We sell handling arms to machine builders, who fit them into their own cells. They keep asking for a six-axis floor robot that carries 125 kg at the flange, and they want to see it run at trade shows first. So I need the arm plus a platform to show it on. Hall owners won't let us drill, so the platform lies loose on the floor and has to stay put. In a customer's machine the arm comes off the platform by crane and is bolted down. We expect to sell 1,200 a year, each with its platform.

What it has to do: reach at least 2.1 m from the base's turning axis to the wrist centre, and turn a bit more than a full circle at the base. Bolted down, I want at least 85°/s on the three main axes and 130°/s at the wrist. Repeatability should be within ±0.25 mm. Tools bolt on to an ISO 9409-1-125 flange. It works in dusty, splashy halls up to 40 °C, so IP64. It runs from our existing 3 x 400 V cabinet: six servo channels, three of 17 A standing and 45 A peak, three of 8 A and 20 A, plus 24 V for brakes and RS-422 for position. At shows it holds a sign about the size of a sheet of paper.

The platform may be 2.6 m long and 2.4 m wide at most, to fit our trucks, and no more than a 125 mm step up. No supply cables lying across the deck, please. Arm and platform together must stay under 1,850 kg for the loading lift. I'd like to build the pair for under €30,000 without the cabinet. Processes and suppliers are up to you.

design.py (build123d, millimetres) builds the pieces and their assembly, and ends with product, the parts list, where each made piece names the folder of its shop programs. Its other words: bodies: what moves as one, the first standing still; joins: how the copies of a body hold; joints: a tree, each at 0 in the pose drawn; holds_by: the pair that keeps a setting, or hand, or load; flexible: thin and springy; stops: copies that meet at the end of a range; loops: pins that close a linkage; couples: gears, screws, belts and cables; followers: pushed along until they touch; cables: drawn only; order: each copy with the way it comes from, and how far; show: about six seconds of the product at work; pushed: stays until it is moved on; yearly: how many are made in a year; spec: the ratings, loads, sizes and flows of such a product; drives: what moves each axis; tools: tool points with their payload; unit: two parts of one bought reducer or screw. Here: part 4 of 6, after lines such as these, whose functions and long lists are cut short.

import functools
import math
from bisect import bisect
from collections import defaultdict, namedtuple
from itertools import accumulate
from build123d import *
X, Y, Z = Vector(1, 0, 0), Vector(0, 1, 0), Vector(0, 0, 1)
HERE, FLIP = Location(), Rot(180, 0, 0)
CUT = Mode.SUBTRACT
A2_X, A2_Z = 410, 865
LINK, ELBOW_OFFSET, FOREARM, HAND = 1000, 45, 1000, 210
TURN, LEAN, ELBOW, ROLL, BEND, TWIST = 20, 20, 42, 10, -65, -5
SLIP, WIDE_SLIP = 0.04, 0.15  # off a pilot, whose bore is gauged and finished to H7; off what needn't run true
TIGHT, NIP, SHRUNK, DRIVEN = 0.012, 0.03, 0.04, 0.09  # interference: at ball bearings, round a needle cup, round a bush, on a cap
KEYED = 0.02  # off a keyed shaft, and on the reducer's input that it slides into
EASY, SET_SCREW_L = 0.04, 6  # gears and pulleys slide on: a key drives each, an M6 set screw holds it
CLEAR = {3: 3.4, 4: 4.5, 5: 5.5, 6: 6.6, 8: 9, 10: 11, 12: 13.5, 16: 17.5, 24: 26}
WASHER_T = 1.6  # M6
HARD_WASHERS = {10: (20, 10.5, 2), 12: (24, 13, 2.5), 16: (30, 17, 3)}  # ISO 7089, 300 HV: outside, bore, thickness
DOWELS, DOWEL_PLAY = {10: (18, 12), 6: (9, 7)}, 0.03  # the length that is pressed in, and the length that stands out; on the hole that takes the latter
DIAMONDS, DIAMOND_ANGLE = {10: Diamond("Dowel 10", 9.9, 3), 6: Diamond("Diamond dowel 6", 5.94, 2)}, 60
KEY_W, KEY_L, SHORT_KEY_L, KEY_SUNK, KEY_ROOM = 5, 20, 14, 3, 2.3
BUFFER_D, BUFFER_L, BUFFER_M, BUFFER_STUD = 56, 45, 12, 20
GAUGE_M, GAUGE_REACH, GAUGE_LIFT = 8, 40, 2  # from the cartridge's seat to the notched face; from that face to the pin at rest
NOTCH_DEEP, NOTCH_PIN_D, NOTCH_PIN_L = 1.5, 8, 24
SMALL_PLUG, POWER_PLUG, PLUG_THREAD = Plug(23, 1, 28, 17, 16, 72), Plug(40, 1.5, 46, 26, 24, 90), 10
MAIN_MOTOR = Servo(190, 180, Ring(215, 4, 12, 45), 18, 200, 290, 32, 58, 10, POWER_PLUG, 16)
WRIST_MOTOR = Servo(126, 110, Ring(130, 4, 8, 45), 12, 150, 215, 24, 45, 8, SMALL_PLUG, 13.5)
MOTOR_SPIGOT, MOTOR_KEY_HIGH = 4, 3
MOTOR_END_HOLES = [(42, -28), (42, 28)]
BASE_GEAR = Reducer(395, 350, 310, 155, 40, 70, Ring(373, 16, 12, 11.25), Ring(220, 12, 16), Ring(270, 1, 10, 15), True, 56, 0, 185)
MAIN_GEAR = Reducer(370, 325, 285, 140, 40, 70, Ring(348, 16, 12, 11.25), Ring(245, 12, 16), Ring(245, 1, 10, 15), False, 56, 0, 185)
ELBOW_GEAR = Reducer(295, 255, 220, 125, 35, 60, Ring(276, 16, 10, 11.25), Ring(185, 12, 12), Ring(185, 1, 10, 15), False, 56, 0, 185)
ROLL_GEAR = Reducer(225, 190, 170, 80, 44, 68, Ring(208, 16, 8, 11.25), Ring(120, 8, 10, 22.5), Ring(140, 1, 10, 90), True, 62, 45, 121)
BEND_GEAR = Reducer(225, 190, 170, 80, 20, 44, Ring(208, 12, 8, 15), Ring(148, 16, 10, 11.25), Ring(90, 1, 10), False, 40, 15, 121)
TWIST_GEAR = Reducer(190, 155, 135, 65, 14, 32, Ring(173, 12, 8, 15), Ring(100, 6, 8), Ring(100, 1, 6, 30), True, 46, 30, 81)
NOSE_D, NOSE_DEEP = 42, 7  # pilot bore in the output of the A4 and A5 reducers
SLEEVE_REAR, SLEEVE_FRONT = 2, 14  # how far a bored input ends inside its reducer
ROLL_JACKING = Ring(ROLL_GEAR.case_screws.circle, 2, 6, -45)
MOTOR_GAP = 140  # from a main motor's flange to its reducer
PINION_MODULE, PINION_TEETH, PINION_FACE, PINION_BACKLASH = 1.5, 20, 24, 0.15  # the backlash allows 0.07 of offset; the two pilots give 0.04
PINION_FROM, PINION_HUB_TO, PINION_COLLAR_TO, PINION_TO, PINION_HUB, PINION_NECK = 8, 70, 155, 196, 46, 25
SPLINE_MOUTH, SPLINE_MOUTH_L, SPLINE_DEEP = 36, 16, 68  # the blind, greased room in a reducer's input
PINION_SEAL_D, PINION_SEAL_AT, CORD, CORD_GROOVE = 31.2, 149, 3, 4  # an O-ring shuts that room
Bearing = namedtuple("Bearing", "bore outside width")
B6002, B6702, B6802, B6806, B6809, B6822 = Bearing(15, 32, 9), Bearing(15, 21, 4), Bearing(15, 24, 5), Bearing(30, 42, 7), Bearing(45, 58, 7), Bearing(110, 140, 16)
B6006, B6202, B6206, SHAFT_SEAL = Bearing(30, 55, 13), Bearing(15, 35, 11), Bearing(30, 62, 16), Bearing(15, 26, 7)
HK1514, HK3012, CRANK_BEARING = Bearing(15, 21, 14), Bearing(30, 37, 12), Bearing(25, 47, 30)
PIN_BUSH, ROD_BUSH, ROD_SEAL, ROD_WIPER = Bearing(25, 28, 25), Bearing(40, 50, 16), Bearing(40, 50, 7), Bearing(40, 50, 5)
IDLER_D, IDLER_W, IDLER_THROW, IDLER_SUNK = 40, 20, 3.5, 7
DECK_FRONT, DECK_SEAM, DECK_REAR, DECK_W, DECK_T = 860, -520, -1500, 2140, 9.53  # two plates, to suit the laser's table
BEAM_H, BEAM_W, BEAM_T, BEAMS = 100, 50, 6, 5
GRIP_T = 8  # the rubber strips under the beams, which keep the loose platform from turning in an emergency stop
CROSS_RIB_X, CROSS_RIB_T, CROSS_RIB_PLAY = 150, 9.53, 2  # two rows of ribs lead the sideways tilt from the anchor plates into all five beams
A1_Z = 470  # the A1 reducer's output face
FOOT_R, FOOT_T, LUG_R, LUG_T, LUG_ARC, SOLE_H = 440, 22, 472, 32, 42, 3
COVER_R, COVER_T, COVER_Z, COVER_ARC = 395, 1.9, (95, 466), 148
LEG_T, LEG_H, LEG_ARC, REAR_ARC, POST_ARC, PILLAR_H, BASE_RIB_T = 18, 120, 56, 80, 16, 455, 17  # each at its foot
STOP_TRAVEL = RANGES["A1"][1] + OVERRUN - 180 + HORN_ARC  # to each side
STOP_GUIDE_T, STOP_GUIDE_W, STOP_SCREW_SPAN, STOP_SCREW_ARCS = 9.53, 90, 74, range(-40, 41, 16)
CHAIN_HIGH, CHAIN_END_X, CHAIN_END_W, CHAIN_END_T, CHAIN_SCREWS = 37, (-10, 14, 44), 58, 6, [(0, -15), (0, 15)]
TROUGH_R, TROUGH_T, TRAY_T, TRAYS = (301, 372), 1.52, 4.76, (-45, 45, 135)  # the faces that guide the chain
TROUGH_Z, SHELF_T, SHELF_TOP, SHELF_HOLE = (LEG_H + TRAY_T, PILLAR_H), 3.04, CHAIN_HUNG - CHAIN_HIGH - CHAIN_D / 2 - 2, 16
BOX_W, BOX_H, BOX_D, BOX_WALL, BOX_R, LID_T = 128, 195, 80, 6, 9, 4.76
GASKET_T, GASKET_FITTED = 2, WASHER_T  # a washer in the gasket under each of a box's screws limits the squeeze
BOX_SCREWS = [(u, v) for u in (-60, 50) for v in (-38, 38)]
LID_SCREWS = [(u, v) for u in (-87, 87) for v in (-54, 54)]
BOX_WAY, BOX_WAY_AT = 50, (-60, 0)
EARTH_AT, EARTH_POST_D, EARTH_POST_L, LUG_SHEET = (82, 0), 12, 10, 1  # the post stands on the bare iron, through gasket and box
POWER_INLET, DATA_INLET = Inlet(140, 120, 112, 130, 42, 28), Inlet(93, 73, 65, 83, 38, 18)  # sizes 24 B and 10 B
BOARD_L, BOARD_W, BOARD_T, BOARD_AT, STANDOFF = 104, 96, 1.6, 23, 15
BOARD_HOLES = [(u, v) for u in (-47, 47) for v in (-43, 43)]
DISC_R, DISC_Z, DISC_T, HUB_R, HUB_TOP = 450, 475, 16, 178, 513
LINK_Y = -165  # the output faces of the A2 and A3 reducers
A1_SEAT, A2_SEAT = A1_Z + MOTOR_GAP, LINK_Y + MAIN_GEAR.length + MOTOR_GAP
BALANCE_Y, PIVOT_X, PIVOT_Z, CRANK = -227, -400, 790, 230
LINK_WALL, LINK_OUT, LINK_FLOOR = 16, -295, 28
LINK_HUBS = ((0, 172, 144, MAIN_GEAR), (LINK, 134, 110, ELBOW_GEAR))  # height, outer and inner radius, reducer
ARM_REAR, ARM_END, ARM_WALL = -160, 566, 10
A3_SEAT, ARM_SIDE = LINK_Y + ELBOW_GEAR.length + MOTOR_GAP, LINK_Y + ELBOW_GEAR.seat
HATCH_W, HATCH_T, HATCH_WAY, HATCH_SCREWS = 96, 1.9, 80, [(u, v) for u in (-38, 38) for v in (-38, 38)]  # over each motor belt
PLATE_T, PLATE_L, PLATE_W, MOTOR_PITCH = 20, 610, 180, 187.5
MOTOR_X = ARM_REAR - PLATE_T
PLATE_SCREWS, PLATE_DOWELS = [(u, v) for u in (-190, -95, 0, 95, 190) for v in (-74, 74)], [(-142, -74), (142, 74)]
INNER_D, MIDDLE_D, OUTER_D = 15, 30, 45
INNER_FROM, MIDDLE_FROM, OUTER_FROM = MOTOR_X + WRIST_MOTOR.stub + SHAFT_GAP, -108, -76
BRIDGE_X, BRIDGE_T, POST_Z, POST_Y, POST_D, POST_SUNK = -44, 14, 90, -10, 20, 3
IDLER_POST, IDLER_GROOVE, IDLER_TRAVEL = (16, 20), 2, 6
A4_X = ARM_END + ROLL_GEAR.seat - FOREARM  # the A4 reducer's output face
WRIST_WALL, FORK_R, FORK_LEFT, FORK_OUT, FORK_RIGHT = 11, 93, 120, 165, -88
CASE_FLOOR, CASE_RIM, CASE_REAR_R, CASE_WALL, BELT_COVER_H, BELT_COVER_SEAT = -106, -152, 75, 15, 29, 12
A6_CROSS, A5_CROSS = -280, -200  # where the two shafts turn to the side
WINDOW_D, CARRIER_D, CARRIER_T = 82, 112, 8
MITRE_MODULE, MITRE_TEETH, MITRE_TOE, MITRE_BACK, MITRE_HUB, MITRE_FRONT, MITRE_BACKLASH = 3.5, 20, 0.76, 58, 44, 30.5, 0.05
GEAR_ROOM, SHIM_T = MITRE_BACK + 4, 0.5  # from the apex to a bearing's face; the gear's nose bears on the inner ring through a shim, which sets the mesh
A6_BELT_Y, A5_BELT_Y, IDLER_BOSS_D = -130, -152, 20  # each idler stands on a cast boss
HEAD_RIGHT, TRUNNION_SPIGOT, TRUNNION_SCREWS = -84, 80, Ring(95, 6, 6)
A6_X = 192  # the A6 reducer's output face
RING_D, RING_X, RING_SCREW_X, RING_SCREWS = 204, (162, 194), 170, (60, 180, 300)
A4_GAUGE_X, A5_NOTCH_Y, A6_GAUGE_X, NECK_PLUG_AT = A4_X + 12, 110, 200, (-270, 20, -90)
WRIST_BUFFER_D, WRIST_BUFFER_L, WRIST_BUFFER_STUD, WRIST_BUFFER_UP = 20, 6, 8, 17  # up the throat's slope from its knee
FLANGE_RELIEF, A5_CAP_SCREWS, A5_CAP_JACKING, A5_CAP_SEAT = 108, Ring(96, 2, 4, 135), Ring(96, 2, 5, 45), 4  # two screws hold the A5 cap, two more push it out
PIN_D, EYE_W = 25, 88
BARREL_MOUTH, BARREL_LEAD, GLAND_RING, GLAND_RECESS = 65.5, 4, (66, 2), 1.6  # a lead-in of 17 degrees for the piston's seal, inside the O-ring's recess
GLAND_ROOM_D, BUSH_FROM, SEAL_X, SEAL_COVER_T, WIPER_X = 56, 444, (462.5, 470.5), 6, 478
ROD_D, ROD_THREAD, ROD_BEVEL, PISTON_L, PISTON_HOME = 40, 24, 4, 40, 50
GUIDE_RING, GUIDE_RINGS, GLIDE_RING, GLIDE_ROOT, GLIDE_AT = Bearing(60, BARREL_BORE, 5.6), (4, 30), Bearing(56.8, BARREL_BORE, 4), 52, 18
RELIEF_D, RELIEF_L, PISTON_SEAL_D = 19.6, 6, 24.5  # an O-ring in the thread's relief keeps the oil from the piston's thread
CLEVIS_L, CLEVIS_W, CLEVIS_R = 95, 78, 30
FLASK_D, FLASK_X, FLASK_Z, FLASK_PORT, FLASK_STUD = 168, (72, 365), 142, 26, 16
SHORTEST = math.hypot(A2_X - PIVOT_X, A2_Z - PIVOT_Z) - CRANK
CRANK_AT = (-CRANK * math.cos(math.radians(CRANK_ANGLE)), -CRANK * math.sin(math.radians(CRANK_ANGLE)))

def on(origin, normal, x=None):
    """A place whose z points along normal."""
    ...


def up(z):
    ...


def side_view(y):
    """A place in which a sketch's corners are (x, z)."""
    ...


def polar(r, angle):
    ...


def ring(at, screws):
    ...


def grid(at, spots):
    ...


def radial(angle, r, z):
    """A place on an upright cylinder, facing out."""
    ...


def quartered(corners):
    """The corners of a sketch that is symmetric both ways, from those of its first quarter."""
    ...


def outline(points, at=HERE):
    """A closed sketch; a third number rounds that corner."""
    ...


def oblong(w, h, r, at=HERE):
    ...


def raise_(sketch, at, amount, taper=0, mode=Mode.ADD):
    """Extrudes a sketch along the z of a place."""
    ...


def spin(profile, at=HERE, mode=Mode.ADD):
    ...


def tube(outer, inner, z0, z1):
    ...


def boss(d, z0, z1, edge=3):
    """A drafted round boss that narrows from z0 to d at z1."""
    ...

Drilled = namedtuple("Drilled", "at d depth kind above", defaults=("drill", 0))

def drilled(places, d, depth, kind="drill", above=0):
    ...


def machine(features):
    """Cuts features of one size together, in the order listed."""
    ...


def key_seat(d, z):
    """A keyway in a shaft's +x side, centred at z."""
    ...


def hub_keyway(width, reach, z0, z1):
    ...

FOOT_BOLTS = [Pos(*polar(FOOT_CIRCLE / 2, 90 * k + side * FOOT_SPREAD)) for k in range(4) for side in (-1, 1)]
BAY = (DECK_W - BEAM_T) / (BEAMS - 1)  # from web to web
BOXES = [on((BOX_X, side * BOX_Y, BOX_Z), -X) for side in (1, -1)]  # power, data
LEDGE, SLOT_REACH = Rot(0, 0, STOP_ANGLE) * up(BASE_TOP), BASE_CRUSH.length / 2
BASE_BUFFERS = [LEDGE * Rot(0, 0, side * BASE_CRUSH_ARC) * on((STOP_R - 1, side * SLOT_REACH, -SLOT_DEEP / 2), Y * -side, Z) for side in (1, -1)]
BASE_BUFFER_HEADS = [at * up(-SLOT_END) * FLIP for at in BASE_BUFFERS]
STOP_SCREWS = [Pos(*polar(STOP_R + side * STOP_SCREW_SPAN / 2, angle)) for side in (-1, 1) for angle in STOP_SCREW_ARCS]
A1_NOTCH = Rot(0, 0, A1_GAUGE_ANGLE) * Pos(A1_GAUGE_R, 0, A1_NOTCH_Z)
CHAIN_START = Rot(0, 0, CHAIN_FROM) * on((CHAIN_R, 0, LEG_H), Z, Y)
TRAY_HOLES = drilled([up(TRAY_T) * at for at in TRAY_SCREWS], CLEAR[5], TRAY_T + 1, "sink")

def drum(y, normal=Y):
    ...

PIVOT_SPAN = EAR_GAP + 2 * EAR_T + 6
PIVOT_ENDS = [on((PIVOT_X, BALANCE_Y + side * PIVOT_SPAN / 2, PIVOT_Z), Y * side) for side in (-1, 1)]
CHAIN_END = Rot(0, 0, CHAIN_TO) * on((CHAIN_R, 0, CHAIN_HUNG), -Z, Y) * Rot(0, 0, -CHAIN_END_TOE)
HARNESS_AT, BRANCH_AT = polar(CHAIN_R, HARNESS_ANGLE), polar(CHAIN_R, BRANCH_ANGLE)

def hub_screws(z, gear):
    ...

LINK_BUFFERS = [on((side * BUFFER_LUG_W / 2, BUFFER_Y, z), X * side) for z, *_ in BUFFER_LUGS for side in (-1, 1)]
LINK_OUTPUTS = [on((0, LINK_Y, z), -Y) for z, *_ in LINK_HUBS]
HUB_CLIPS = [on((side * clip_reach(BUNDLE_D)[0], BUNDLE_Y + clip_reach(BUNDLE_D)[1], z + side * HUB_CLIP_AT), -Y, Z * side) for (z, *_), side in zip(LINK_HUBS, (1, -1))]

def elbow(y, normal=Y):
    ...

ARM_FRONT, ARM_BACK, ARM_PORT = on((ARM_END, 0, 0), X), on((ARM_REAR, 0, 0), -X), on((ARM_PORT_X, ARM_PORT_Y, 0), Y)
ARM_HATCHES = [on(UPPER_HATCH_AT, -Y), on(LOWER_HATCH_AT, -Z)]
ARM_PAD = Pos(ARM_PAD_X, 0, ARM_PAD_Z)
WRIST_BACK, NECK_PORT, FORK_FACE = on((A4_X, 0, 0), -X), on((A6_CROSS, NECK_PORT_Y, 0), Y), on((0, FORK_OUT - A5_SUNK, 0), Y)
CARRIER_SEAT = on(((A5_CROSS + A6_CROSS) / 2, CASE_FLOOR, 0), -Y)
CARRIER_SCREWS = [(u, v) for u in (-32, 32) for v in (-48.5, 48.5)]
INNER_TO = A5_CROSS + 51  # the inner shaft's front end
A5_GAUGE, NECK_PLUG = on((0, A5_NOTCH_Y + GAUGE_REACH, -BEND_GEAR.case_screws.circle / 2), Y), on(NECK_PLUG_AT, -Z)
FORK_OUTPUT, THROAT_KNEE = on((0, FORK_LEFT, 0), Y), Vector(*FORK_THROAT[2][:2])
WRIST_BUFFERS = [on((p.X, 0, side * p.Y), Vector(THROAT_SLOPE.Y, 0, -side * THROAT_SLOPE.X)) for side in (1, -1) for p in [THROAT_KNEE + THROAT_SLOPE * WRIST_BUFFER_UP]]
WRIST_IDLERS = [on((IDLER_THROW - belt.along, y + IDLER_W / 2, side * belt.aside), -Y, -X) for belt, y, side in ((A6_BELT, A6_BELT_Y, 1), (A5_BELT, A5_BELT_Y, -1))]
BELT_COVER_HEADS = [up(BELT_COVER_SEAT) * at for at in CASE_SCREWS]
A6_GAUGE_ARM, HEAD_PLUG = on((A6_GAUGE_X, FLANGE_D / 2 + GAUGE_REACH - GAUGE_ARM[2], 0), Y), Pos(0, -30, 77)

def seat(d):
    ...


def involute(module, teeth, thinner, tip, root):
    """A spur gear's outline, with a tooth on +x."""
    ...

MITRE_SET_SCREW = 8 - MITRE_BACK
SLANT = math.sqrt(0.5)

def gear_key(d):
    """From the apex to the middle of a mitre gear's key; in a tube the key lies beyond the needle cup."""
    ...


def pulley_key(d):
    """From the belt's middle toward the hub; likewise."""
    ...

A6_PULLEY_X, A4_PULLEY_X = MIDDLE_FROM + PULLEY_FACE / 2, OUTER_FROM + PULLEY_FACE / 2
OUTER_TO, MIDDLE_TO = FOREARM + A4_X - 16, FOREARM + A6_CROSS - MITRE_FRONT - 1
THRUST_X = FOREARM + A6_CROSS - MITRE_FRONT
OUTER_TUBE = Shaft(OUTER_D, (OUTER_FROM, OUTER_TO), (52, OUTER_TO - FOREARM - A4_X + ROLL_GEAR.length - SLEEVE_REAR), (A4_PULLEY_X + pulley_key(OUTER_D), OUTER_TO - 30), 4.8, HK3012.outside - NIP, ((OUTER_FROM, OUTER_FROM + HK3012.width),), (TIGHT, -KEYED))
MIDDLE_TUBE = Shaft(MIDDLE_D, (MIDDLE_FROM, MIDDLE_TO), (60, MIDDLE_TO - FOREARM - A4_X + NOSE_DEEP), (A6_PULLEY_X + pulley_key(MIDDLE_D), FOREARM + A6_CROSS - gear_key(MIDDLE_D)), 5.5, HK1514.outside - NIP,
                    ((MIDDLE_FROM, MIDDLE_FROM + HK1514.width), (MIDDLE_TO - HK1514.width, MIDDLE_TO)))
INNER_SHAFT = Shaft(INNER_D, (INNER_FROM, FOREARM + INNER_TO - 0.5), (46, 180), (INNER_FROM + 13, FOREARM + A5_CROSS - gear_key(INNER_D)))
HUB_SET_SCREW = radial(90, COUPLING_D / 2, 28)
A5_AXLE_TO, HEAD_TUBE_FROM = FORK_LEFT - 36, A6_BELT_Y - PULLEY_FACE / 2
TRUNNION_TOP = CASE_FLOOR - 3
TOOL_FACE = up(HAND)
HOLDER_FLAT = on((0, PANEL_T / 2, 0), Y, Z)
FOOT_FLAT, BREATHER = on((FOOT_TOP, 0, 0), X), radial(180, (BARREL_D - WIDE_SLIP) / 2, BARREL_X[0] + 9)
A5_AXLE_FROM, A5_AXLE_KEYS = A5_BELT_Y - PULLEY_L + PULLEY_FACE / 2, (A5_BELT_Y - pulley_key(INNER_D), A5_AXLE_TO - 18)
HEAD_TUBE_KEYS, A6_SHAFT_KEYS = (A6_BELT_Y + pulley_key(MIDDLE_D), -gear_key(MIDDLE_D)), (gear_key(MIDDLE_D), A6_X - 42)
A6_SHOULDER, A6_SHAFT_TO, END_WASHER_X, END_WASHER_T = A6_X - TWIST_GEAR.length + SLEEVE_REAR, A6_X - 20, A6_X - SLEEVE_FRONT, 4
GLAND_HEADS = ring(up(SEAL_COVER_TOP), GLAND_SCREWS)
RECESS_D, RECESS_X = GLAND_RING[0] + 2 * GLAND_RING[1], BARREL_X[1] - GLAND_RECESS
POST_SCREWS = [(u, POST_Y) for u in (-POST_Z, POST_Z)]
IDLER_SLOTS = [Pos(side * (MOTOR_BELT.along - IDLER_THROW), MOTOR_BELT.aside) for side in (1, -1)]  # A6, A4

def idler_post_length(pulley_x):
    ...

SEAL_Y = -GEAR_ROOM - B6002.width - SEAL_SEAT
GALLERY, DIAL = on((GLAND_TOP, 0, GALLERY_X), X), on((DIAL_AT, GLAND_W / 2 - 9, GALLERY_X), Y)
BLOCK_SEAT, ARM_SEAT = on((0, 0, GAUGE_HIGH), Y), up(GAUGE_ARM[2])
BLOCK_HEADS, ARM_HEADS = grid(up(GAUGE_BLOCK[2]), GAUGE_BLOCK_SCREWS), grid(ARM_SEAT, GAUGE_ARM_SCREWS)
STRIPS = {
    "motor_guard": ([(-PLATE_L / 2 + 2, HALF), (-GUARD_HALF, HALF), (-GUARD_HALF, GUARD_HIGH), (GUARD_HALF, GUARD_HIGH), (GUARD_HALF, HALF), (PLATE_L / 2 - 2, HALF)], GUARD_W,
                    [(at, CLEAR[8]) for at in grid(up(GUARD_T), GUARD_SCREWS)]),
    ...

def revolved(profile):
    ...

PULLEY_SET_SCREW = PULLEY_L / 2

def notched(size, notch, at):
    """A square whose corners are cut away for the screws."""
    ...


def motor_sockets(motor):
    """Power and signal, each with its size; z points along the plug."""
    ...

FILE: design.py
def motor_rooms(motor):
    """Diameters of the stator's room and the brake's, and the depths at which the stator and the brake begin and end."""
    return 0.72 * motor.size, 0.54 * motor.size, (-motor.flange - 14, 22 - motor.barrel), (-motor.barrel - 6, 30 - motor.length)


def motor_bearings(motor):
    return Bearing(motor.shaft + 3, 2 * motor.shaft + 6, 12), (-12, -motor.barrel)


def make_motor_housing(motor):
    size, corner = motor.size, motor.screws.circle / 2 * SLANT
    wide, narrow, _, _ = motor_rooms(motor)
    with BuildPart() as housing:
        extrude(oblong(size, size, 1.5 * motor.screws.m), -motor.flange)
        extrude(notched(size - 6, corner - motor.screws.m - 1, HERE), motor.barrel, dir=-Z)
        extrude(notched(0.8 * size, 0.27 * size, HERE), motor.length, dir=-Z)
        spin(tube(motor.pilot - SLIP, 0, 0, MOTOR_SPIGOT))
        spin(boss(0.16 * size, -motor.length, -motor.length - 0.045 * size, 1))
        for at in grid(up(-motor.barrel) * FLIP, quartered([(0.43 * size, 0.24 * size)])):  # the heads of the tie screws
            spin([(0, 0), (0.055 * size, 0), (0.055 * size, 4, 0.6), (0, 4)], at)
            raise_(outline([polar(0.015 * size, 60 * k) for k in range(6)], at * up(4)), at, -3, mode=CUT)
        for plug, at in motor_sockets(motor):
            spin(tube(plug.across, 0, 0.3 * size - at.position.X, plug.across / 2 + 1), at * Rot(0, 90, 0))
            spin(tube(plug.thread, 0, 0, plug.start + PLUG_THREAD), at)
        spin([(0, 8 - motor.length), (narrow, 8 - motor.length), (narrow, -motor.barrel), (motor_bearings(motor)[0].outside, -motor.barrel), (motor_bearings(motor)[0].outside, 12 - motor.barrel), (wide, 12 - motor.barrel),
              (wide, -motor.flange - 4), (motor_bearings(motor)[0].outside, -motor.flange - 4), (motor_bearings(motor)[0].outside, 0), (motor.shaft + 0.2, 0), (motor.shaft + 0.2, MOTOR_SPIGOT), (0, MOTOR_SPIGOT)], mode=CUT)
        machine(drilled(ring(HERE, motor.screws), CLEAR[motor.screws.m], motor.flange, "flat"))
        if motor is MAIN_MOTOR:
            machine(drilled(grid(on((0, 0, -motor.length), -Z), MOTOR_END_HOLES), 6, 10, "flat"))
    return housing.part


def make_motor_stator(motor):
    wide, _, (front, back), _ = motor_rooms(motor)
    return revolved(tube(wide, 0.62 * wide + 1, back, front))


def make_motor_rotor(motor):
    wide, _, (front, back), _ = motor_rooms(motor)
    journal, shaft = motor_bearings(motor)[0].bore - 0.03, motor.shaft - 0.02
    with BuildPart() as rotor:
        spin([(0, 12 - motor.length), (journal, 12 - motor.length), (journal, back), (0.62 * wide, back), (0.62 * wide, front), (journal, front), (journal, -0.1), (shaft, -0.1), (shaft, motor.stub - 1), (shaft - 2, motor.stub), (0, motor.stub)])
        extrude(oblong(motor.stub - 20, motor.key, motor.key / 2, on((0, 0, motor.stub / 2 + 1), X)), motor.shaft / 2 + MOTOR_KEY_HIGH)
        if motor is MAIN_MOTOR:
            spin(tube(8, 0, motor.stub - 24, motor.stub), mode=CUT)
    return rotor.part


def make_motor_brake(motor):
    _, narrow, _, (front, back) = motor_rooms(motor)
    return revolved(tube(narrow, motor_bearings(motor)[0].bore + 0.5, back, front))


def make_motor_resolver(motor):
    return revolved(tube(52, motor_bearings(motor)[0].bore + 0.5, 8 - motor.length, 24 - motor.length))


def make_motor_plug(plug):
    d, _, across, _, start, end = plug
    return revolved([(d, start), (across, start), (across, start + 18), (across - 3, start + 19), (across - 3, end - 10), (across - 9, end), (0, end), (0, start + PLUG_THREAD), (d, start + PLUG_THREAD)])


# ---------------------------------------------------------------- cycloidal reducers; their pins and lobes are left off
GEAR_BEARINGS, GEAR_DISCS, GEAR_THROW = (0.40, 0.88), (0.56, 0.70), 1.2  # depths, as parts of the length


def gear_bores(gear):
    """Diameters of the carrier, of the ring of pins and of the seal's seat."""
    return round(0.73 * gear.body), round(0.91 * gear.body), gear.body - 8


# The notch pins in the flanges of the A4 and A5 reducers: each one's notched end
GEAR_NOTCHES = {gear: Rot(0, 0, angle) * Pos(gear.case_screws.circle / 2, 0, z) for gear, angle, z in ((ROLL_GEAR, 0, A4_GAUGE_X - GAUGE_REACH - A4_X), (BEND_GEAR, 90, A5_NOTCH_Y - FORK_LEFT))}


def make_gear_case(gear):
    carrier, pins, seal = gear_bores(gear)
    body_d, long = gear.body - SLIP, gear.length
    with BuildPart() as case:
        spin([(carrier + 0.2, -long), (body_d - 2, -long), (body_d, 1 - long), (body_d, -gear.seat), (gear.flange, -gear.seat), (gear.flange, -gear.front), (body_d, -gear.front), (body_d, -0.1 * long),
              (seal, -0.1 * long), (seal, -0.2 * long), (pins, -0.2 * long), (pins, -GEAR_BEARINGS[1] * long), (carrier + 0.2, -GEAR_BEARINGS[1] * long)])
        machine(drilled(ring(up(-gear.front), gear.case_screws), CLEAR[gear.case_screws.m], gear.seat - gear.front, "flat"))
        fill = radial(270, gear.flange / 2, -(gear.front + gear.seat) / 2)  # the flush fill plug
        spin(tube(13, 11.6, -1.5, 1), fill, CUT)
        raise_(outline([polar(2.9, 60 * k) for k in range(6)], fill), fill, -4, mode=CUT)
        if gear is ROLL_GEAR:
            machine(drilled(ring(up(-gear.front), ROLL_JACKING), ROLL_JACKING.m, gear.seat - gear.front, "flat"))
        if gear in GEAR_NOTCHES:
            machine([Drilled(GEAR_NOTCHES[gear], NOTCH_PIN_D, NOTCH_PIN_L, "flat")])
    return case.part


def gear_thread(gear):
    return round(0.22 * gear.length)


def gear_collar(gear, play):
    """It keeps the input in the carrier."""
    return tube(gear.sleeve + 8 + 2 * play, gear.sleeve - 1, -0.7 * gear.length - play, -0.44 * gear.length + play)


def make_gear_output(gear):
    carrier, bore, long, d = gear_bores(gear)[0], gear.sleeve + 0.1, gear.length, gear.output - SLIP
    nose = [(bore, -12), (NOSE_D - 3, -12), (NOSE_D - 3, -NOSE_DEEP), (NOSE_D - TIGHT, -NOSE_DEEP), (NOSE_D - TIGHT, 0)] if gear in (ROLL_GEAR, BEND_GEAR) else [(bore, 0)]
    with BuildPart() as output:
        spin([(bore, -long), *nose, (d - 1.6, 0), (d, -0.8), (d, -0.26 * long), (carrier, -0.26 * long), (carrier, -long)])
        spin(gear_collar(gear, 0.05), mode=CUT)
        screws = gear.out_screws
        machine(drilled(ring(HERE, screws), *((CLEAR[screws.m], long) if gear.through else (screws.m, gear_thread(gear))), "flat"))
        machine(drilled(ring(HERE, gear.dowel), gear.dowel.m + DOWEL_PLAY, DOWELS[gear.dowel.m][1] + 1, "flat"))
    return output.part


def make_gear_input(gear):
    z0, z1 = SLEEVE_REAR - gear.length, -SLEEVE_FRONT if gear.bore else -2
    with BuildPart() as sleeve:
        spin(tube(gear.sleeve, gear.bore and gear.bore + KEYED, z0, z1))
        spin(gear_collar(gear, 0))
        if gear.bore:
            hub_keyway(KEY_W, gear.bore / 2 + KEY_ROOM, z0, z1)
        else:  # splined for the pinion, which comes through the output at A1 and from behind at A2 and A3
            mouth = up(z1) * FLIP if gear is BASE_GEAR else up(z0)
            raise_(involute(PINION_MODULE, PINION_TEETH, 0, 1.2, 1.05).moved(mouth), mouth, SPLINE_DEEP, mode=CUT)
            spin([(0, 0), (SPLINE_MOUTH + 2, 0), (SPLINE_MOUTH, 2.5), (SPLINE_MOUTH, SPLINE_MOUTH_L), (0, SPLINE_MOUTH_L)], mouth, CUT)
    return sleeve.part


def make_gear_bearing(gear):
    carrier, pins, _ = gear_bores(gear)
    return revolved(tube(pins, carrier + 0.06, 0, 0.14 * gear.length - 0.05))


def make_gear_disc(gear):
    carrier, pins, _ = gear_bores(gear)
    with BuildPart() as wheel:
        spin(tube(pins - 2 * GEAR_THROW - 0.4, 0, 0, 0.12 * gear.length), Pos(GEAR_THROW, 0))
        Hole(carrier / 2)
    return wheel.part


def make_gear_seal(gear):
    seal, long = gear_bores(gear)[2], gear.length
    lip = gear.output - 0.14 * (seal - gear.output)  # as it is before it is fitted
    return revolved([(gear.output, -0.2 * long), (seal, -0.2 * long), (seal, -0.1 * long), (gear.output, -0.1 * long), (lip, -0.13 * long), (lip, -0.17 * long)])


# ================================================================ the links' frames
GROUND = up(GRIP_T + BEAM_H + DECK_T) * Rot(0, 0, 180)
COLUMN = GROUND * Rot(0, 0, TURN)
UPPER = COLUMN * Pos(A2_X, 0, A2_Z) * Rot(0, LEAN, 0)
ARM = UPPER * up(LINK) * Rot(0, ELBOW, 0) * up(ELBOW_OFFSET)
WRIST = ARM * Pos(FOREARM, 0, 0) * Rot(ROLL, 0, 0)
HAND_HEAD = WRIST * Rot(0, BEND, 0)
ALONG_X, ALONG_Y = on((0, 0, 0), X), on((0, 0, 0), Y)
FLANGE = HAND_HEAD * Rot(TWIST, 0, 0) * ALONG_X
CRANK_PIN = UPPER * on((CRANK_AT[0], BALANCE_Y, CRANK_AT[1]), -Y)
PULL = (COLUMN.inverse() * CRANK_PIN).position - Vector(PIVOT_X, BALANCE_Y, PIVOT_Z)
CYLINDER = COLUMN * Pos(PIVOT_X, BALANCE_Y, PIVOT_Z) * Rot(0, -math.degrees(math.atan2(PULL.Z, PULL.X)), 0)
BARREL = CYLINDER * ALONG_X
ROD = BARREL * up(PISTON_HOME + PULL.length - SHORTEST)
PLATE = ARM * ARM_BACK
HALF_TOOTH = Rot(0, 0, 180 / MITRE_TEETH)
# Motors, with z along the shaft
MOTORS = {"A1": COLUMN * on((0, 0, A1_SEAT), -Z, Y), "A2": COLUMN * on((A2_X, A2_SEAT, A2_Z), -Y, -X), "A3": ARM * on((0, A3_SEAT, -ELBOW_OFFSET), -Y, Z),
          "A4": ARM * on((MOTOR_X, 0, -MOTOR_PITCH), X, Y), "A5": ARM * on((MOTOR_X, 0, 0), X, -Z), "A6": ARM * on((MOTOR_X, 0, MOTOR_PITCH), X, -Z)}
# Shafts, with the key on +x
OUTER, NESTED = ARM * ALONG_X, WRIST * on((-FOREARM, 0, 0), X, -Y)
A6_CROSSING, A5_CROSSING = (WRIST * on((x, 0, 0), Y, -X) * HALF_TOOTH for x in (A6_CROSS, A5_CROSS))
AXLE, HEAD_TUBE, A6_SHAFT = WRIST * ALONG_Y, HAND_HEAD * ALONG_Y * HALF_TOOTH, HAND_HEAD * on((0, 0, 0), X, -Y)
A5_ROTOR = NESTED * up(MOTOR_X)

# ================================================================ the copies, in the order of assembly
AT, BODIES, JOINS = defaultdict(list), defaultdict(list), []


def way(at, sign=1):
    return [round(sign * v, 6) for v in Plane(at).z_dir]


def spot(at):
    return [round(v, 4) for v in at.position]


def copies(piece, link, *places):
    names = [f"{piece}-{len(AT[piece]) + k + 1}" for k in range(len(places))]
    AT[piece] += places
    BODIES[link] += names
    return names


def step(names, at, travel):
    """They come against the z of a place, or along it if travel is negative."""
    return {"put": names, "from": way(at, math.copysign(1, travel)), "travel": abs(travel)}


def put(piece, link, places, travel, join=None):
    places = places if isinstance(places, list) else [places]
    names = copies(piece, link, *places)
    JOINS.extend([name, *join] for name in names if join)
    return step(names, places[0], travel)


def swung(entry, at, travel):
    """A step whose way in begins with a move against the z of a place."""
    return {"put": entry["put"], "path": [[round(entry["travel"] * v, 4) for v in entry["from"]], way(at, travel)]}


def screws(m, length, link, frame, places, travel=0):
    return put(f"Screw M{m}x{length}", link, [frame * at for at in places], travel or length + 10)


def group(name, steps, at, travel):
    return [{"group": name, "steps": steps}, step(["@" + name], at, travel)]


def stretched(piece, link, *places):
    return {"put": copies(piece, link, *places), "in_place": "opened"}


def washered(m, length, link, frame, places, travel=0):
    """Screws on hardened washers."""
    return put(f"Hard washer M{m}", link, [frame * at for at in places], travel or 20), screws(m, length, link, frame, [at * up(HARD_WASHERS[m][2]) for at in places], travel)


def dowel(gear, link, output, piece, travel=-30):
    """output: the place of the reducer's output face. The pin's x lies along the radius, so that its lands face across it."""
    return put(DIAMONDS[gear.dowel.m].piece, link, ring(output, gear.dowel)[0] * Rot(0, 0, gear.dowel.start), travel, (piece, "press"))


def cartridge(link, at):
    return put("Gauge cartridge", link, at, GAUGE_REACH)


def gauge_block(link, at):
    return put("Gauge block", link, at, 20), screws(5, 30, link, at, BLOCK_HEADS), cartridge(link, at * BLOCK_SEAT)


def key(link, shaft, d, z, travel=10):
    return put("Key" if d == INNER_D else "Short key", link, shaft * key_seat(d, z).at, travel)


def set_screw(link, shaft, d, z, angle=90):
    return put("Set screw", link, shaft * radial(angle, d / 2 + SET_SCREW_L, z), 20)

def bearing(name, at, travel, outer, inner):
    """outer, inner: the link of each ring, the copy that it is joined to, and how, if not by a press."""
    names = [*copies(f"{name} outer ring", outer[0], at), *copies(f"{name} inner ring", inner[0], at)]
    JOINS.extend([ring_, side[1], (*side, "press")[2]] for ring_, side in zip(names, (outer, inner)) if side[1])
    return step(names, at, travel)


def reducer(name, gear, case, output, sleeve):
    """Each of case, output and sleeve is a link and a place."""
    long, (link, at) = gear.length, case
    return [*copies(f"{name} case", *case), *copies(f"{name} output", *output), *copies(f"{name} input", *sleeve), *copies(f"{name} seal", *case),
            *copies(f"{name} bearing", link, *[at * up(-f * long) for f in GEAR_BEARINGS]),
            *copies(f"{name} disc", output[0], *[output[1] * up(-f * long) * Rot(0, 0, 180 * k) for k, f in enumerate(GEAR_DISCS)])]


def servo(name, motor, at, link, rotor_link, rotor_at=None):
    return [*copies(f"{name} rotor", rotor_link, rotor_at or at), *[c for part in ("housing", "stator", "brake", "resolver") for c in copies(f"{name} {part}", link, at)],
            *copies(f"{name} bearing", link, *[at * up(z) for z in motor_bearings(motor)[1]])]


def motor_screws(axis, motor, length, link):
    return screws(motor.screws.m, length, link, MOTORS[axis], ring(on((0, 0, -motor.flange), -Z), motor.screws))


def main_drive(axis, link):
    at, rotor = MOTORS[axis], f"{axis} rotor"
    steps_ = [{"put": servo("Main motor", MAIN_MOTOR, at, link, rotor)}, put("Input pinion", rotor, at, 70), screws(8, 160, rotor, at, [up(PINION_TO)]), stretched("Pinion ring", rotor, at * up(PINION_SEAL_AT))]
    return [*group(f"{axis} motor", steps_, at, -220), motor_screws(axis, MAIN_MOTOR, 35, link)]


def wrist_drive(axis, rotor, hub, at, *more):
    steps_ = [{"put": servo("Wrist motor", WRIST_MOTOR, MOTORS[axis], "forearm", rotor, at)}, put(hub, rotor, at, 60), set_screw(rotor, at, WRIST_MOTOR.shaft - 0.02, HUB_SET_SCREW.position.Z), *more]
    return [*group(f"{axis} motor", steps_, at, -170), motor_screws(axis, WRIST_MOTOR, 30, "forearm")]


def case_screws(gear, length, link, at):
    return screws(gear.case_screws.m, length, link, at, ring(up(-gear.front), gear.case_screws))


def through_screws(gear, length, link, at):
    return screws(gear.out_screws.m, length, link, at, ring(on((0, 0, -gear.length), -Z), gear.out_screws))


def belt(piece, link, at):
    return {"put": copies(piece, link, at), "in_place": "threaded"}  # it is endless, laid slack over its pulleys and then drawn taut by its idler


def keyed_gear(bore, link, at, travel):
    return put(f"Mitre gear {bore}", link, at, travel), set_screw(link, at, seat(bore), MITRE_SET_SCREW)


def shim(bore, link, at, travel):
    return put(f"Gear shim {bore}", link, at * up(-GEAR_ROOM), travel)


def keyed_pulley(piece, bore, link, at, travel):
    return put(piece, link, at, travel), set_screw(link, at, seat(bore), PULLEY_SET_SCREW)


def idler(link, at):
    return put("Belt idler", link, at, 30), screws(6, 25, link, at, [up(IDLER_W - IDLER_SUNK)])


A1_GEAR, A2_GEAR, A3_GEAR = GROUND * up(A1_Z), COLUMN * drum(LINK_Y, -Y), ARM * elbow(LINK_Y, -Y)
A4_GEAR, A5_GEAR, A6_GEAR = OUTER * up(FOREARM + A4_X), HAND_HEAD * on((0, FORK_LEFT, 0), Y), HAND_HEAD * ALONG_X * up(A6_X)
CARRIER, TRUNNION = WRIST * CARRIER_SEAT, HAND_HEAD * ALONG_Y
BRIDGE = PLATE * up(ARM_REAR - BRIDGE_X - BRIDGE_T)
COVERS = [GROUND * Rot(0, 0, side * (COVER_ARC / 2 + 0.2)) for side in (1, -1)]
FITTED_BOXES = [GROUND * box * up(GASKET_FITTED) for box in BOXES]
LIDS = [box * up(BOX_D + GASKET_FITTED) for box in FITTED_BOXES]
SOCKETS = [lid * up(LID_T + GASKET_FITTED) for lid in LIDS]
BOARDS = [box * Pos(BOARD_AT, 0, BOX_WALL + 2 + STANDOFF) for box in FITTED_BOXES]
EARTHS = [GROUND * box * Pos(*EARTH_AT, EARTH_POST_L) * Rot(0, 0, 90) for box in BOXES]
FROM_BOX = [[("base", box * on((*BOX_WAY_AT, z), -Z)) for z in (BOX_WALL + 6, -42)] for box in FITTED_BOXES]  # through the seal and the base's wall
HUB_COVERS = [UPPER * on((0, LINK_OUT, z), -Y) for z, *_ in LINK_HUBS]
PLUG_GUARD = MOTORS["A1"] * on((0, 0, -MAIN_MOTOR.length), -Z)
ARM_CLIP = ARM_PAD * Pos(32, -28) * Rot(0, 0, 90)
STOP_SEAT, BRANCH_SEAL = GROUND * LEDGE, COLUMN * on((*BRANCH_AT, DISC_Z - 5), Z)
INLETS = (POWER_INLET, DATA_INLET)
PANEL = FLANGE * TOOL_FACE * HOLDER_FLAT
MOTOR_OF = {axis: MAIN_MOTOR if axis < "A4" else WRIST_MOTOR for axis in MOTORS}
LINK_OF = {axis: "column" if axis < "A3" else "forearm" for axis in MOTORS}


def beam(k):
    """k counts the bays from the middle; the flanges point inward."""
    side = math.copysign(1, k)
    return step(copies("Beam", "base", GROUND * on(((DECK_FRONT + DECK_REAR) / 2, k * BAY + side * BEAM_T / 2, -DECK_T - BEAM_H / 2), X * side)), GROUND * ALONG_Y, 60 * side)


def cross_ribs(piece, side, inner_beam):
    names = copies(piece, "base", *[GROUND * on((x - side * CROSS_RIB_T / 2, 0, -DECK_T), X * side, Y * side) for x in (-CROSS_RIB_X, CROSS_RIB_X)])
    welded = [inner_beam, f"Beam-{len(AT['Beam']) + 1}", "Front deck-1", *[f"Anchor plate-{1 if side > 0 else 2}"] * (piece == "Inner rib")]
    JOINS.extend([name, other, "weld"] for name in names for other in welded)
    return step(names, GROUND * ALONG_Y, 60 * side)


# The frame is built outward from the middle beam; the anchor plates drop into its ribs, and the decks go on top.
platform = [
    beam(0),
    *[s for side, inner in ((1, "Beam-2"), (-1, "Beam-4")) for s in (cross_ribs("Inner rib", side, "Beam-1"), beam(side), cross_ribs("Outer rib", side, inner), beam(2 * side))],
    put("Anchor plate", "base", [GROUND * up(-DECK_T) * Rot(0, 0, turn_) for turn_ in (0, 180)], 50, ("Front deck-1", "weld")),
    put("Front deck", "base", GROUND * up(-DECK_T), 50),
    put("Rear deck", "base", GROUND * up(-DECK_T), 50),
    put("Rubber strip", "base", [at * on((-BEAM_H / 2, BEAM_W / 2, 0), X) for at in AT["Beam"]], -20),
]
JOINS += [[f"Circlip-{k + 1}", pin, "snap"] for k, pin in enumerate(("Rear pin-1", "Front pin-1"))]
JOINS += [[f"Beam-{k + 1}", plate, "weld"] for k in range(BEAMS) for plate in ("Front deck-1", "Rear deck-1")]  # stitched fillet welds
JOINS += [[f"Rubber strip-{k + 1}", f"Beam-{k + 1}", "glue"] for k in range(BEAMS)]
JOINS += [["Trough wall-1", other, "weld"] for other in (*(f"Chain tray-{k + 1}" for k in range(len(TRAYS))), "Trough shelf-1")]

# Socket screws are class 12.9, the foot bolts 8.8; every screw, set screw and rod thread is set with threadlocker.
ORDER = [
    {"group": "platform", "steps": platform}, {"put": ["@platform"]},
    # A1 is screwed together from below. The reducers come filled with oil; their splined inputs are greased.
    *group("pedestal", [
        put("Base", "base", GROUND, 100),
        put("Notch pin", "base", GROUND * A1_NOTCH, 30, ("Base-1", "press")),
        step(copies("Base buffer", "base", *[GROUND * at for at in BASE_BUFFERS]), GROUND, 70),
        *[screws(8, 35, "base", GROUND, [at]) for at in BASE_BUFFER_HEADS],
        put("Trailing stop", "trailing stop", STOP_SEAT * Rot(0, 0, STOP_TRAVEL), 70),  # its slot is greased
        put("Stop guide", "base", STOP_SEAT, 70),
        screws(8, 25, "base", STOP_SEAT * up(STOP_GUIDE_T), STOP_SCREWS),
        put("Chain end", "base", GROUND * CHAIN_START, 20),
        screws(6, 16, "base", GROUND * CHAIN_START, grid(up(CHAIN_END_T), CHAIN_SCREWS), 70),
        *group("trough", [
            put("Trough drum", "base", GROUND, 20),
            *[put("Chain tray", "base", GROUND * Rot(0, 0, angle) * up(LEG_H), -20, ("Trough drum-1", "weld")) for angle in TRAYS],
            put("Trough wall", "base", GROUND, 20),
            put("Trough shelf", "base", GROUND * up(SHELF_TOP - SHELF_T), 80, ("Trough drum-1", "weld"))], GROUND, 350),
        put("Countersunk screw", "base", [GROUND * Rot(0, 0, angle) * up(LEG_H) * hole.at for angle in TRAYS for hole in TRAY_HOLES], 340),
        step(reducer("Base reducer", BASE_GEAR, ("base", A1_GEAR), ("column", COLUMN * up(A1_Z)), ("A1 rotor", MOTORS["A1"] * up(MOTOR_GAP) * FLIP)), A1_GEAR, 170),
        case_screws(BASE_GEAR, 50, "base", A1_GEAR),
        *group("column", [
            put("Column", "column", COLUMN, 100),
            dowel(BASE_GEAR, "column", COLUMN * up(A1_Z), "Column-1"),
            put("Chain end", "column", COLUMN * CHAIN_END, 20),
            screws(6, 16, "column", COLUMN * CHAIN_END, grid(up(CHAIN_END_T), CHAIN_SCREWS), 70)], COLUMN, 100),
        through_screws(BASE_GEAR, 180, "column", COLUMN * up(A1_Z))], GROUND, 100),
    *[swung(put(piece, "base", [GROUND * at * up(z) for at in FOOT_BOLTS[2 * k:2 * k + 2]], 80), GROUND * radial(90 * k, 0, 0), 120) for piece, z in (("Foot washer", LUG_T - 2), ("Foot bolt", LUG_T + 2)) for k in range(4)],
    *main_drive("A1", "column"),
    # A2
    step(reducer("Main reducer", MAIN_GEAR, ("column", A2_GEAR), ("link", UPPER * LINK_OUTPUTS[0]), ("A2 rotor", MOTORS["A2"] * up(MOTOR_GAP + MAIN_GEAR.length))), A2_GEAR, 160),
    case_screws(MAIN_GEAR, 50, "column", A2_GEAR),
    *main_drive("A2", "column"),
    *group("link", [
        put("Link", "link", UPPER, 100),
        bearing("Crank bearing", CRANK_PIN, 50, ("link", "Link-1"), ("rod", None)),
        *[dowel(gear, "link", UPPER * at, "Link-1") for at, (*_, gear) in zip(LINK_OUTPUTS, LINK_HUBS)],
        *[put("Shoulder buffer" if k < 2 else "Buffer", "link", UPPER * at, BUFFER_STUD + 2) for k, at in enumerate(LINK_BUFFERS)]], A2_GEAR, 200),
    *washered(16, 60, "link", UPPER, hub_screws(0, MAIN_GEAR), 130),
    # A3
    *group("forearm", [
        put("Forearm housing", "forearm", ARM, 100),
        *[put(piece, "forearm", PLATE * Pos(u, v) * Rot(0, 0, math.degrees(math.atan2(v, u))) * FLIP, -20, ("Forearm housing-1", "press")) for piece, (u, v) in zip(("Dowel 6", "Diamond dowel 6"), PLATE_DOWELS)],
        step(reducer("Elbow reducer", ELBOW_GEAR, ("forearm", A3_GEAR), ("link", UPPER * LINK_OUTPUTS[1]), ("A3 rotor", MOTORS["A3"] * up(MOTOR_GAP + ELBOW_GEAR.length))), A3_GEAR, 140),
        case_screws(ELBOW_GEAR, 45, "forearm", A3_GEAR)], A3_GEAR, -150),
    *washered(12, 55, "link", UPPER, hub_screws(LINK, ELBOW_GEAR), 130),
    put("Bundle clip", "link", [UPPER * at for at in HUB_CLIPS], 110),
    screws(8, 12, "link", UPPER, [at * up(2) for at in HUB_CLIPS], 110),
    # The wrist is built on a bench. Its two gear rooms are closed with flange sealant and half filled with semi-fluid gear grease.
    # A shaft gets its first bearing before it goes in; the second is pressed by a sleeve that bears on both rings, with shaft and housing on the anvil.
    *group("wrist", [
        put("Wrist body", "wrist", WRIST, 100),
        dowel(ROLL_GEAR, "wrist", WRIST * on((A4_X, 0, 0), X), "Wrist body-1"),
        *[put("Wrist buffer", "wrist", WRIST * at, WRIST_BUFFER_STUD + 2) for at in WRIST_BUFFERS],
        put("Oil plug", "wrist", WRIST * NECK_PLUG, 20),
        *group("drive line", [
            {"put": reducer("A4 reducer", ROLL_GEAR, ("forearm", A4_GEAR), ("wrist", WRIST * on((A4_X, 0, 0), X)), ("outer tube", A4_GEAR))},
            put("Notch pin", "forearm", A4_GEAR * GEAR_NOTCHES[ROLL_GEAR], 20, ("A4 reducer case-1", "press")),
            bearing("Bearing 6806", NESTED * up(FOREARM + A4_X - NOSE_DEEP), 20, ("wrist", "A4 reducer output-1"), ("middle tube", "Middle tube-1")),
            put("Middle tube", "middle tube", NESTED, -150),
            *group("outer tube", [
                put("Outer tube", "outer tube", OUTER, 10),
                put("Needle bearing 30", "outer tube", OUTER * up(OUTER_FROM), -20, ("Outer tube-1", "press")),
                key("outer tube", OUTER, OUTER_D, OUTER_TUBE.keys[1])], OUTER, -740),
            put("Inner shaft", "inner shaft", NESTED, -1000),
            put("Needle bearing 15", "middle tube", NESTED * up(MIDDLE_FROM), -50, ("Middle tube-1", "press")),
            put("Needle bearing 15", "middle tube", NESTED * up(MIDDLE_TO - HK1514.width), 190, ("Middle tube-1", "press")),
            put("Gear spacer", "middle tube", NESTED * up(FOREARM + A4_X), 240),
            shim(30, "middle tube", NESTED * up(FOREARM + A6_CROSS), 200),
            key("middle tube", NESTED, MIDDLE_D, MIDDLE_TUBE.keys[1]),
            *keyed_gear(30, "middle tube", NESTED * up(FOREARM + A6_CROSS), 200),
            bearing("Bearing 6202", NESTED * up(THRUST_X), 180, ("middle tube", "Mitre gear 30-1"), ("inner shaft", "Inner shaft-1")),
            put("Thrust spacer", "inner shaft", NESTED * up(THRUST_X + B6202.width), 170),
            shim(15, "inner shaft", NESTED * up(FOREARM + A5_CROSS), 120),
            key("inner shaft", NESTED, INNER_D, INNER_SHAFT.keys[1]),
            *keyed_gear(15, "inner shaft", NESTED * up(FOREARM + A5_CROSS), 120),
            bearing("Bearing 6802", NESTED * up(FOREARM + INNER_TO - B6802.width), 20, ("wrist", None), ("inner shaft", "Inner shaft-1"))], OUTER, -250),
        through_screws(ROLL_GEAR, 100, "wrist", WRIST * on((A4_X, 0, 0), X)),
        *group("head", [
            put("Head", "head", HAND_HEAD, 100),
            put("Oil plug", "head", HAND_HEAD * HEAD_PLUG, 20),
            *group("A6 gear", [
                {"put": reducer("A6 reducer", TWIST_GEAR, ("head", A6_GEAR), ("flange", FLANGE * up(A6_X)), ("A6 shaft", A6_SHAFT * up(A6_X)))},
                *group("A6 shaft", [put("A6 shaft", "A6 shaft", A6_SHAFT, 10), shim(30, "A6 shaft", A6_SHAFT * FLIP, 40),
                                    *[key("A6 shaft", A6_SHAFT, MIDDLE_D, z) for z in A6_SHAFT_KEYS], *keyed_gear(30, "A6 shaft", A6_SHAFT * FLIP, 40)], A6_SHAFT, -60),
                put("End washer", "A6 shaft", A6_SHAFT * up(END_WASHER_X), 30),
                screws(8, 30, "A6 shaft", A6_SHAFT, [up(END_WASHER_X + END_WASHER_T)], 50),
                *group("tool flange", [put("Tool flange", "flange", FLANGE, 30), dowel(TWIST_GEAR, "flange", FLANGE * up(A6_X), "Tool flange-1")], FLANGE, 30),
                through_screws(TWIST_GEAR, 75, "flange", FLANGE * up(A6_X))], A6_GEAR, 160),
            case_screws(TWIST_GEAR, 35, "head", A6_GEAR),
            put("Front ring", "head", HAND_HEAD * ALONG_X, 60),
            *[set_screw("head", HAND_HEAD * ALONG_X, TWIST_GEAR.flange, RING_SCREW_X, angle) for angle in RING_SCREWS],
            step(reducer("A5 reducer", BEND_GEAR, ("head", A5_GEAR), ("wrist", AXLE * up(FORK_LEFT)), ("A5 axle", AXLE * up(FORK_LEFT))), A5_GEAR, 90),
            put("Notch pin", "head", A5_GEAR * GEAR_NOTCHES[BEND_GEAR], 20, ("A5 reducer case-1", "press")),
            case_screws(BEND_GEAR, 40, "head", A5_GEAR)], WRIST * ALONG_X, 260),
        dowel(BEND_GEAR, "wrist", WRIST * FORK_OUTPUT, "Wrist body-1", 60),
        put("A5 cap", "wrist", WRIST * FORK_FACE, 60),
        screws(4, 12, "wrist", WRIST * FORK_FACE, ring(up(A5_CAP_SEAT), A5_CAP_SCREWS), 30),
        *washered(10, 50, "wrist", WRIST, ring(FORK_FACE, BEND_GEAR.out_screws)),
        *group("trunnion", [
            put("Trunnion", "head", TRUNNION, 10),
            bearing("Bearing 6822", AXLE * up(CASE_FLOOR), 50, ("wrist", "Wrist body-1"), ("head", "Trunnion-1")),
            *group("head tube", [
                put("Head tube", "head tube", HEAD_TUBE, 10),
                put("Needle bearing 15", "head tube", HEAD_TUBE * up(HEAD_TUBE_FROM), -20, ("Head tube-1", "press")),
                bearing("Bearing 6702", HEAD_TUBE * up(-MITRE_FRONT - B6702.width), 20, ("head tube", "Head tube-1"), ("A5 axle", "A5 axle-1")),
                bearing("Bearing 6206", HEAD_TUBE * up(TRUNNION_TOP), -50, ("head", "Trunnion-1"), ("head tube", "Head tube-1"))], HEAD_TUBE, -90),
            bearing("Bearing 6006", HEAD_TUBE * up(-GEAR_ROOM - B6006.width), 50, ("head", "Trunnion-1"), ("head tube", "Head tube-1")),
            shim(30, "head tube", HEAD_TUBE, 40),
            *[key("head tube", HEAD_TUBE, MIDDLE_D, z) for z in HEAD_TUBE_KEYS],
            *keyed_gear(30, "head tube", HEAD_TUBE, 40),
            *keyed_pulley("Pulley 30", MIDDLE_D, "head tube", HEAD_TUBE * up(A6_BELT_Y), -40),
            put("A5 axle", "A5 axle", AXLE, -240),
            *[key("A5 axle", AXLE, INNER_D, z) for z in A5_AXLE_KEYS],
            *keyed_pulley("Pulley 15", INNER_D, "A5 axle", AXLE * up(A5_BELT_Y) * FLIP, 40)], AXLE, -260),
        screws(6, 30, "head", TRUNNION, ring(on((0, 0, TRUNNION_TOP + 7), -Z), TRUNNION_SCREWS), 80),
        *group("carrier", [
            put("Cross carrier", "wrist", CARRIER, 10),
            *[s for name, shaft, belt_y, hub in (("A6", A6_CROSSING, A6_BELT_Y, -1), ("A5", A5_CROSSING, A5_BELT_Y, 1)) for link, copy in [(f"{name} cross shaft", f"{name} cross shaft-1")] for s in (
                put("Shaft seal", "wrist", shaft * up(SEAL_Y), 30, ("Cross carrier-1", "press")),  # its lip faces the gears; tape covers the keyseat that passes it
                *group(link, [put(link, link, shaft, 10), bearing("Bearing 6202", shaft * up(CASE_FLOOR - CARRIER_T), -65, ("wrist", "Cross carrier-1"), (link, copy))], shaft, -90),
                bearing("Bearing 6002", shaft * up(-GEAR_ROOM - B6002.width), 50, ("wrist", "Cross carrier-1"), (link, copy)),
                shim(15, link, shaft, 40),
                *[key(link, shaft, INNER_D, z) for z in (belt_y + hub * pulley_key(INNER_D), -gear_key(INNER_D))],
                *keyed_gear(15, link, shaft, 40),
                *keyed_pulley("Plain pulley", INNER_D, link, shaft * up(belt_y) * (FLIP if hub < 0 else HERE), -40 * hub))]], CARRIER, 140),
        screws(6, 20, "wrist", CARRIER, grid(up(CARRIER_T), CARRIER_SCREWS), 70),
        belt("A6 wrist belt", "wrist", WRIST * on((0, A6_BELT_Y, 0), Y, -X)),
        belt("A5 wrist belt", "wrist", WRIST * on((0, A5_BELT_Y, 0), -Y, -X)),
        *[s for at in WRIST_IDLERS for s in idler("wrist", WRIST * at)],
        put("Belt cover", "wrist", WRIST * side_view(CASE_RIM), 40),
        screws(6, 25, "wrist", WRIST * side_view(CASE_RIM), BELT_COVER_HEADS),
        put("Neck cap", "wrist", WRIST * NECK_PORT, 30, ("Wrist body-1", "press"))], OUTER, 800),
    *[swung(screws(8, 40, "forearm", A4_GEAR, ring(up(-ROLL_GEAR.front), ROLL_GEAR.case_screws)[4 * k:4 * k + 4], 41), A4_GEAR * radial(90 * k + 45, 0, 0), 150) for k in range(4)],
    # Belts and motors behind the elbow. The motor plate, the motors and the hatch covers close this room with flange sealant.
    *group("bridge", [
        put("Bearing bridge", "forearm", BRIDGE, 10),
        bearing("Bearing 6809", BRIDGE * up(BRIDGE_T - B6809.width), 20, ("forearm", "Bearing bridge-1"), ("outer tube", "Outer tube-1")),
        bearing("Bearing 6002", BRIDGE * Pos(-MOTOR_PITCH, 0, BRIDGE_T - B6002.width), 20, ("forearm", "Bearing bridge-1"), ("A4 rotor", "Lower stub-1", "glue")),
        put("Bridge post", "forearm", grid(BRIDGE * up(BRIDGE_T - POST_SUNK), POST_SCREWS), 20)], PLATE, 150),
    *[s for link, shaft, tube_, x in (("outer tube", OUTER, OUTER_TUBE, A4_PULLEY_X), ("middle tube", NESTED, MIDDLE_TUBE, A6_PULLEY_X)) for s in (
        swung(key(link, shaft, tube_.d, tube_.keys[0], 6), shaft, -130),
        *group(f"{link} pulley", list(keyed_pulley(f"Pulley {tube_.d}", tube_.d, link, shaft * up(x), 10)), shaft, -130))],  # each tube is then turned until a straight driver reaches its set screw through the lower hatch
    swung(key("inner shaft", NESTED, INNER_D, INNER_SHAFT.keys[0], 6), NESTED, -70),
    belt("Motor belt", "forearm", ARM * on((A4_PULLEY_X, 0, 0), X, -Z)),
    belt("Motor belt", "forearm", ARM * on((A6_PULLEY_X, 0, 0), -X, Z)),
    *group("motor plate", [
        put("Motor plate", "forearm", PLATE, 10),
        *[s for name, slot, x, turn_ in zip(("Upper", "Lower"), IDLER_SLOTS, (A6_PULLEY_X, A4_PULLEY_X), (0, 180)) for at in [PLATE * slot * up(IDLER_GROOVE) * Rot(180, 0, turn_)] for s in (
            put(f"{name} idler post", "forearm", at, 10), put("Washer", "forearm", PLATE * slot * up(PLATE_T), 10), screws(6, 30, "forearm", PLATE * slot, [up(PLATE_T + WASHER_T)]),
            *idler("forearm", at * up(idler_post_length(x))))]], PLATE, 120),
    screws(8, 35, "forearm", PLATE, grid(up(PLATE_T), PLATE_SCREWS)),
    screws(10, 150, "forearm", PLATE, grid(up(PLATE_T), POST_SCREWS)),
    *wrist_drive("A5", "inner shaft", "Coupling", A5_ROTOR),
    *[s for axis, hub, x in (("A4", "Lower stub", A4_PULLEY_X), ("A6", "Upper stub", A6_PULLEY_X)) for rotor, at in [(f"{axis} rotor", MOTORS[axis])] for s in wrist_drive(
        axis, rotor, hub, at, key(rotor, at, INNER_D, x - MOTOR_X + pulley_key(INNER_D)), *keyed_pulley("Plain pulley", INNER_D, rotor, at * up(x - MOTOR_X), 50))],
    # Through its hatch each belt is led over the motor's pulley as that comes in, and its tension is measured
    *[s for at in ARM_HATCHES for s in (put("Hatch cover", "forearm", ARM * at, 10), screws(5, 10, "forearm", ARM * at, grid(up(HATCH_T), HATCH_SCREWS)))],
    *main_drive("A3", "forearm"),
    put("Arm cap", "forearm", ARM * ARM_PORT, 30, ("Forearm housing-1", "press")),

    # Counterbalance
    *group("counterbalance", [
        put("Barrel", "cylinder", BARREL, 10),
        put("Cylinder foot", "cylinder", BARREL, -20, ("Barrel-1", "weld")),
        *[put("Pin bush", "cylinder", BARREL * on((0, side * (EYE_W / 2 - PIN_BUSH.width), 0), Y * side), 40, ("Cylinder foot-1", "press")) for side in (-1, 1)],
        put("Breather", "cylinder", BARREL * BREATHER, 10),
        *group("rod", [put("Piston rod", "rod", ROD, 10), stretched("Rod ring", "rod", ROD * up(PISTON_L - RELIEF_L / 2)), put("Piston", "rod", ROD, -50),
                       stretched("Piston O-ring", "rod", ROD * up(GLIDE_AT + GLIDE_RING.width / 2)), stretched("Piston ring", "rod", ROD * up(GLIDE_AT)),
                       stretched("Guide ring", "rod", *[ROD * up(z) for z in GUIDE_RINGS])], ROD, 400),
        put("Gland ring", "cylinder", BARREL * up(RECESS_X + GLAND_RING[1] / 2), 160),
        *group("gland", [put("Gland block", "cylinder", BARREL, 10), put("Rod bush", "cylinder", BARREL * up(BUSH_FROM), -60, ("Gland block-1", "press")),
                         put("Rod seal", "cylinder", BARREL * up(SEAL_X[0] + 0.5), 20, ("Gland block-1", "press")), put("Filling valve", "cylinder", BARREL * GALLERY, 20),
                         put("Pressure gauge", "cylinder", BARREL * DIAL, 20), put("Accumulator", "cylinder", BARREL * Pos(FLASK_Z, 0), -30)], BARREL, 190),
        *group("seal cover", [put("Seal cover", "cylinder", BARREL, 10), put("Rod wiper", "cylinder", BARREL * up(WIPER_X), 20, ("Seal cover-1", "press"))], BARREL, 110),
        screws(8, 80, "cylinder", BARREL, GLAND_HEADS),
        step(copies("Clevis", "rod", CYLINDER * Pos(PULL.length, 0, 0)), BARREL, 50),
        put("Accumulator guard", "cylinder", CYLINDER, 260),
        *[screws(m, length, "cylinder", CYLINDER, [at for at, _ in STRIPS["accumulator_guard"][2][k:k + 2]]) for k, m, length in ((0, 6, 12), (2, 6, 12), (4, 8, 16))]], CYLINDER, 300),
    put("Rear pin", "column", COLUMN * PIVOT_ENDS[0], 180),
    put("Front pin", "rod", CRANK_PIN * up(CLEVIS_W / 2), 100),
    # The cylinder is pinned empty, then filled through its valve with the link upright
    *[stretched("Circlip", link, at * up(-grip - 1.35)) for link, at, grip in (("column", COLUMN * PIVOT_ENDS[0], PIVOT_SPAN), ("rod", CRANK_PIN * up(CLEVIS_W / 2), CLEVIS_W))],
    # Junction boxes, harness and covers
    put("Box gasket", "base", [GROUND * box for box in BOXES], 20),
    put("Washer", "base", [at for box in BOXES for at in grid(GROUND * box, BOX_SCREWS)], 20),
    put("Junction box", "base", FITTED_BOXES, 30),
    screws(6, 16, "base", HERE, [at for box in FITTED_BOXES for at in grid(box * up(BOX_WALL), BOX_SCREWS)], 100),
    put("Earth post", "base", [at * up(-EARTH_POST_L) for at in EARTHS], 90),
    put("Earth lug", "base", EARTHS, 90),
    *[put(piece, "base", [at * up(LUG_SHEET + k * WASHER_T) for at in EARTHS], 90) for k, piece in enumerate(("Washer", "Spring washer"))],
    screws(6, 25, "base", HERE, [at * up(LUG_SHEET + 2 * WASHER_T) for at in EARTHS], 100),
    *[put(f"{name} cable seal", "base", path[0][1], -90, (f"Junction box-{k + 1}", "press")) for k, (name, path) in enumerate(zip(("Power", "Signal"), FROM_BOX))],
    put("Standoff", "base", [at for board in BOARDS for at in grid(board * up(-STANDOFF), BOARD_HOLES)], 90),
    put("Terminal block", "base", BOARDS[0], 70),
    put("Resolver board", "base", BOARDS[1], 70),
    screws(3, 8, "base", HERE, grid(BOARDS[0] * up(3), BOARD_HOLES) + grid(BOARDS[1] * up(BOARD_T), BOARD_HOLES), 70),
    put("Lid gasket", "base", [box * up(BOX_D) for box in FITTED_BOXES], 20),
    *[put(piece, "base", lid, 20) for piece, lid in zip(("Power lid", "Box lid"), LIDS)],
    screws(5, 16, "base", HERE, [at for lid in LIDS for at in grid(lid * up(LID_T), LID_SCREWS)]),
    *[put(piece, "base", lid * up(LID_T), 20) for piece, lid in zip(("Power socket gasket", "Socket gasket"), LIDS)],
    *[put(piece, "base", socket, 40) for piece, socket in zip(("Power socket", "Panel socket"), SOCKETS)],
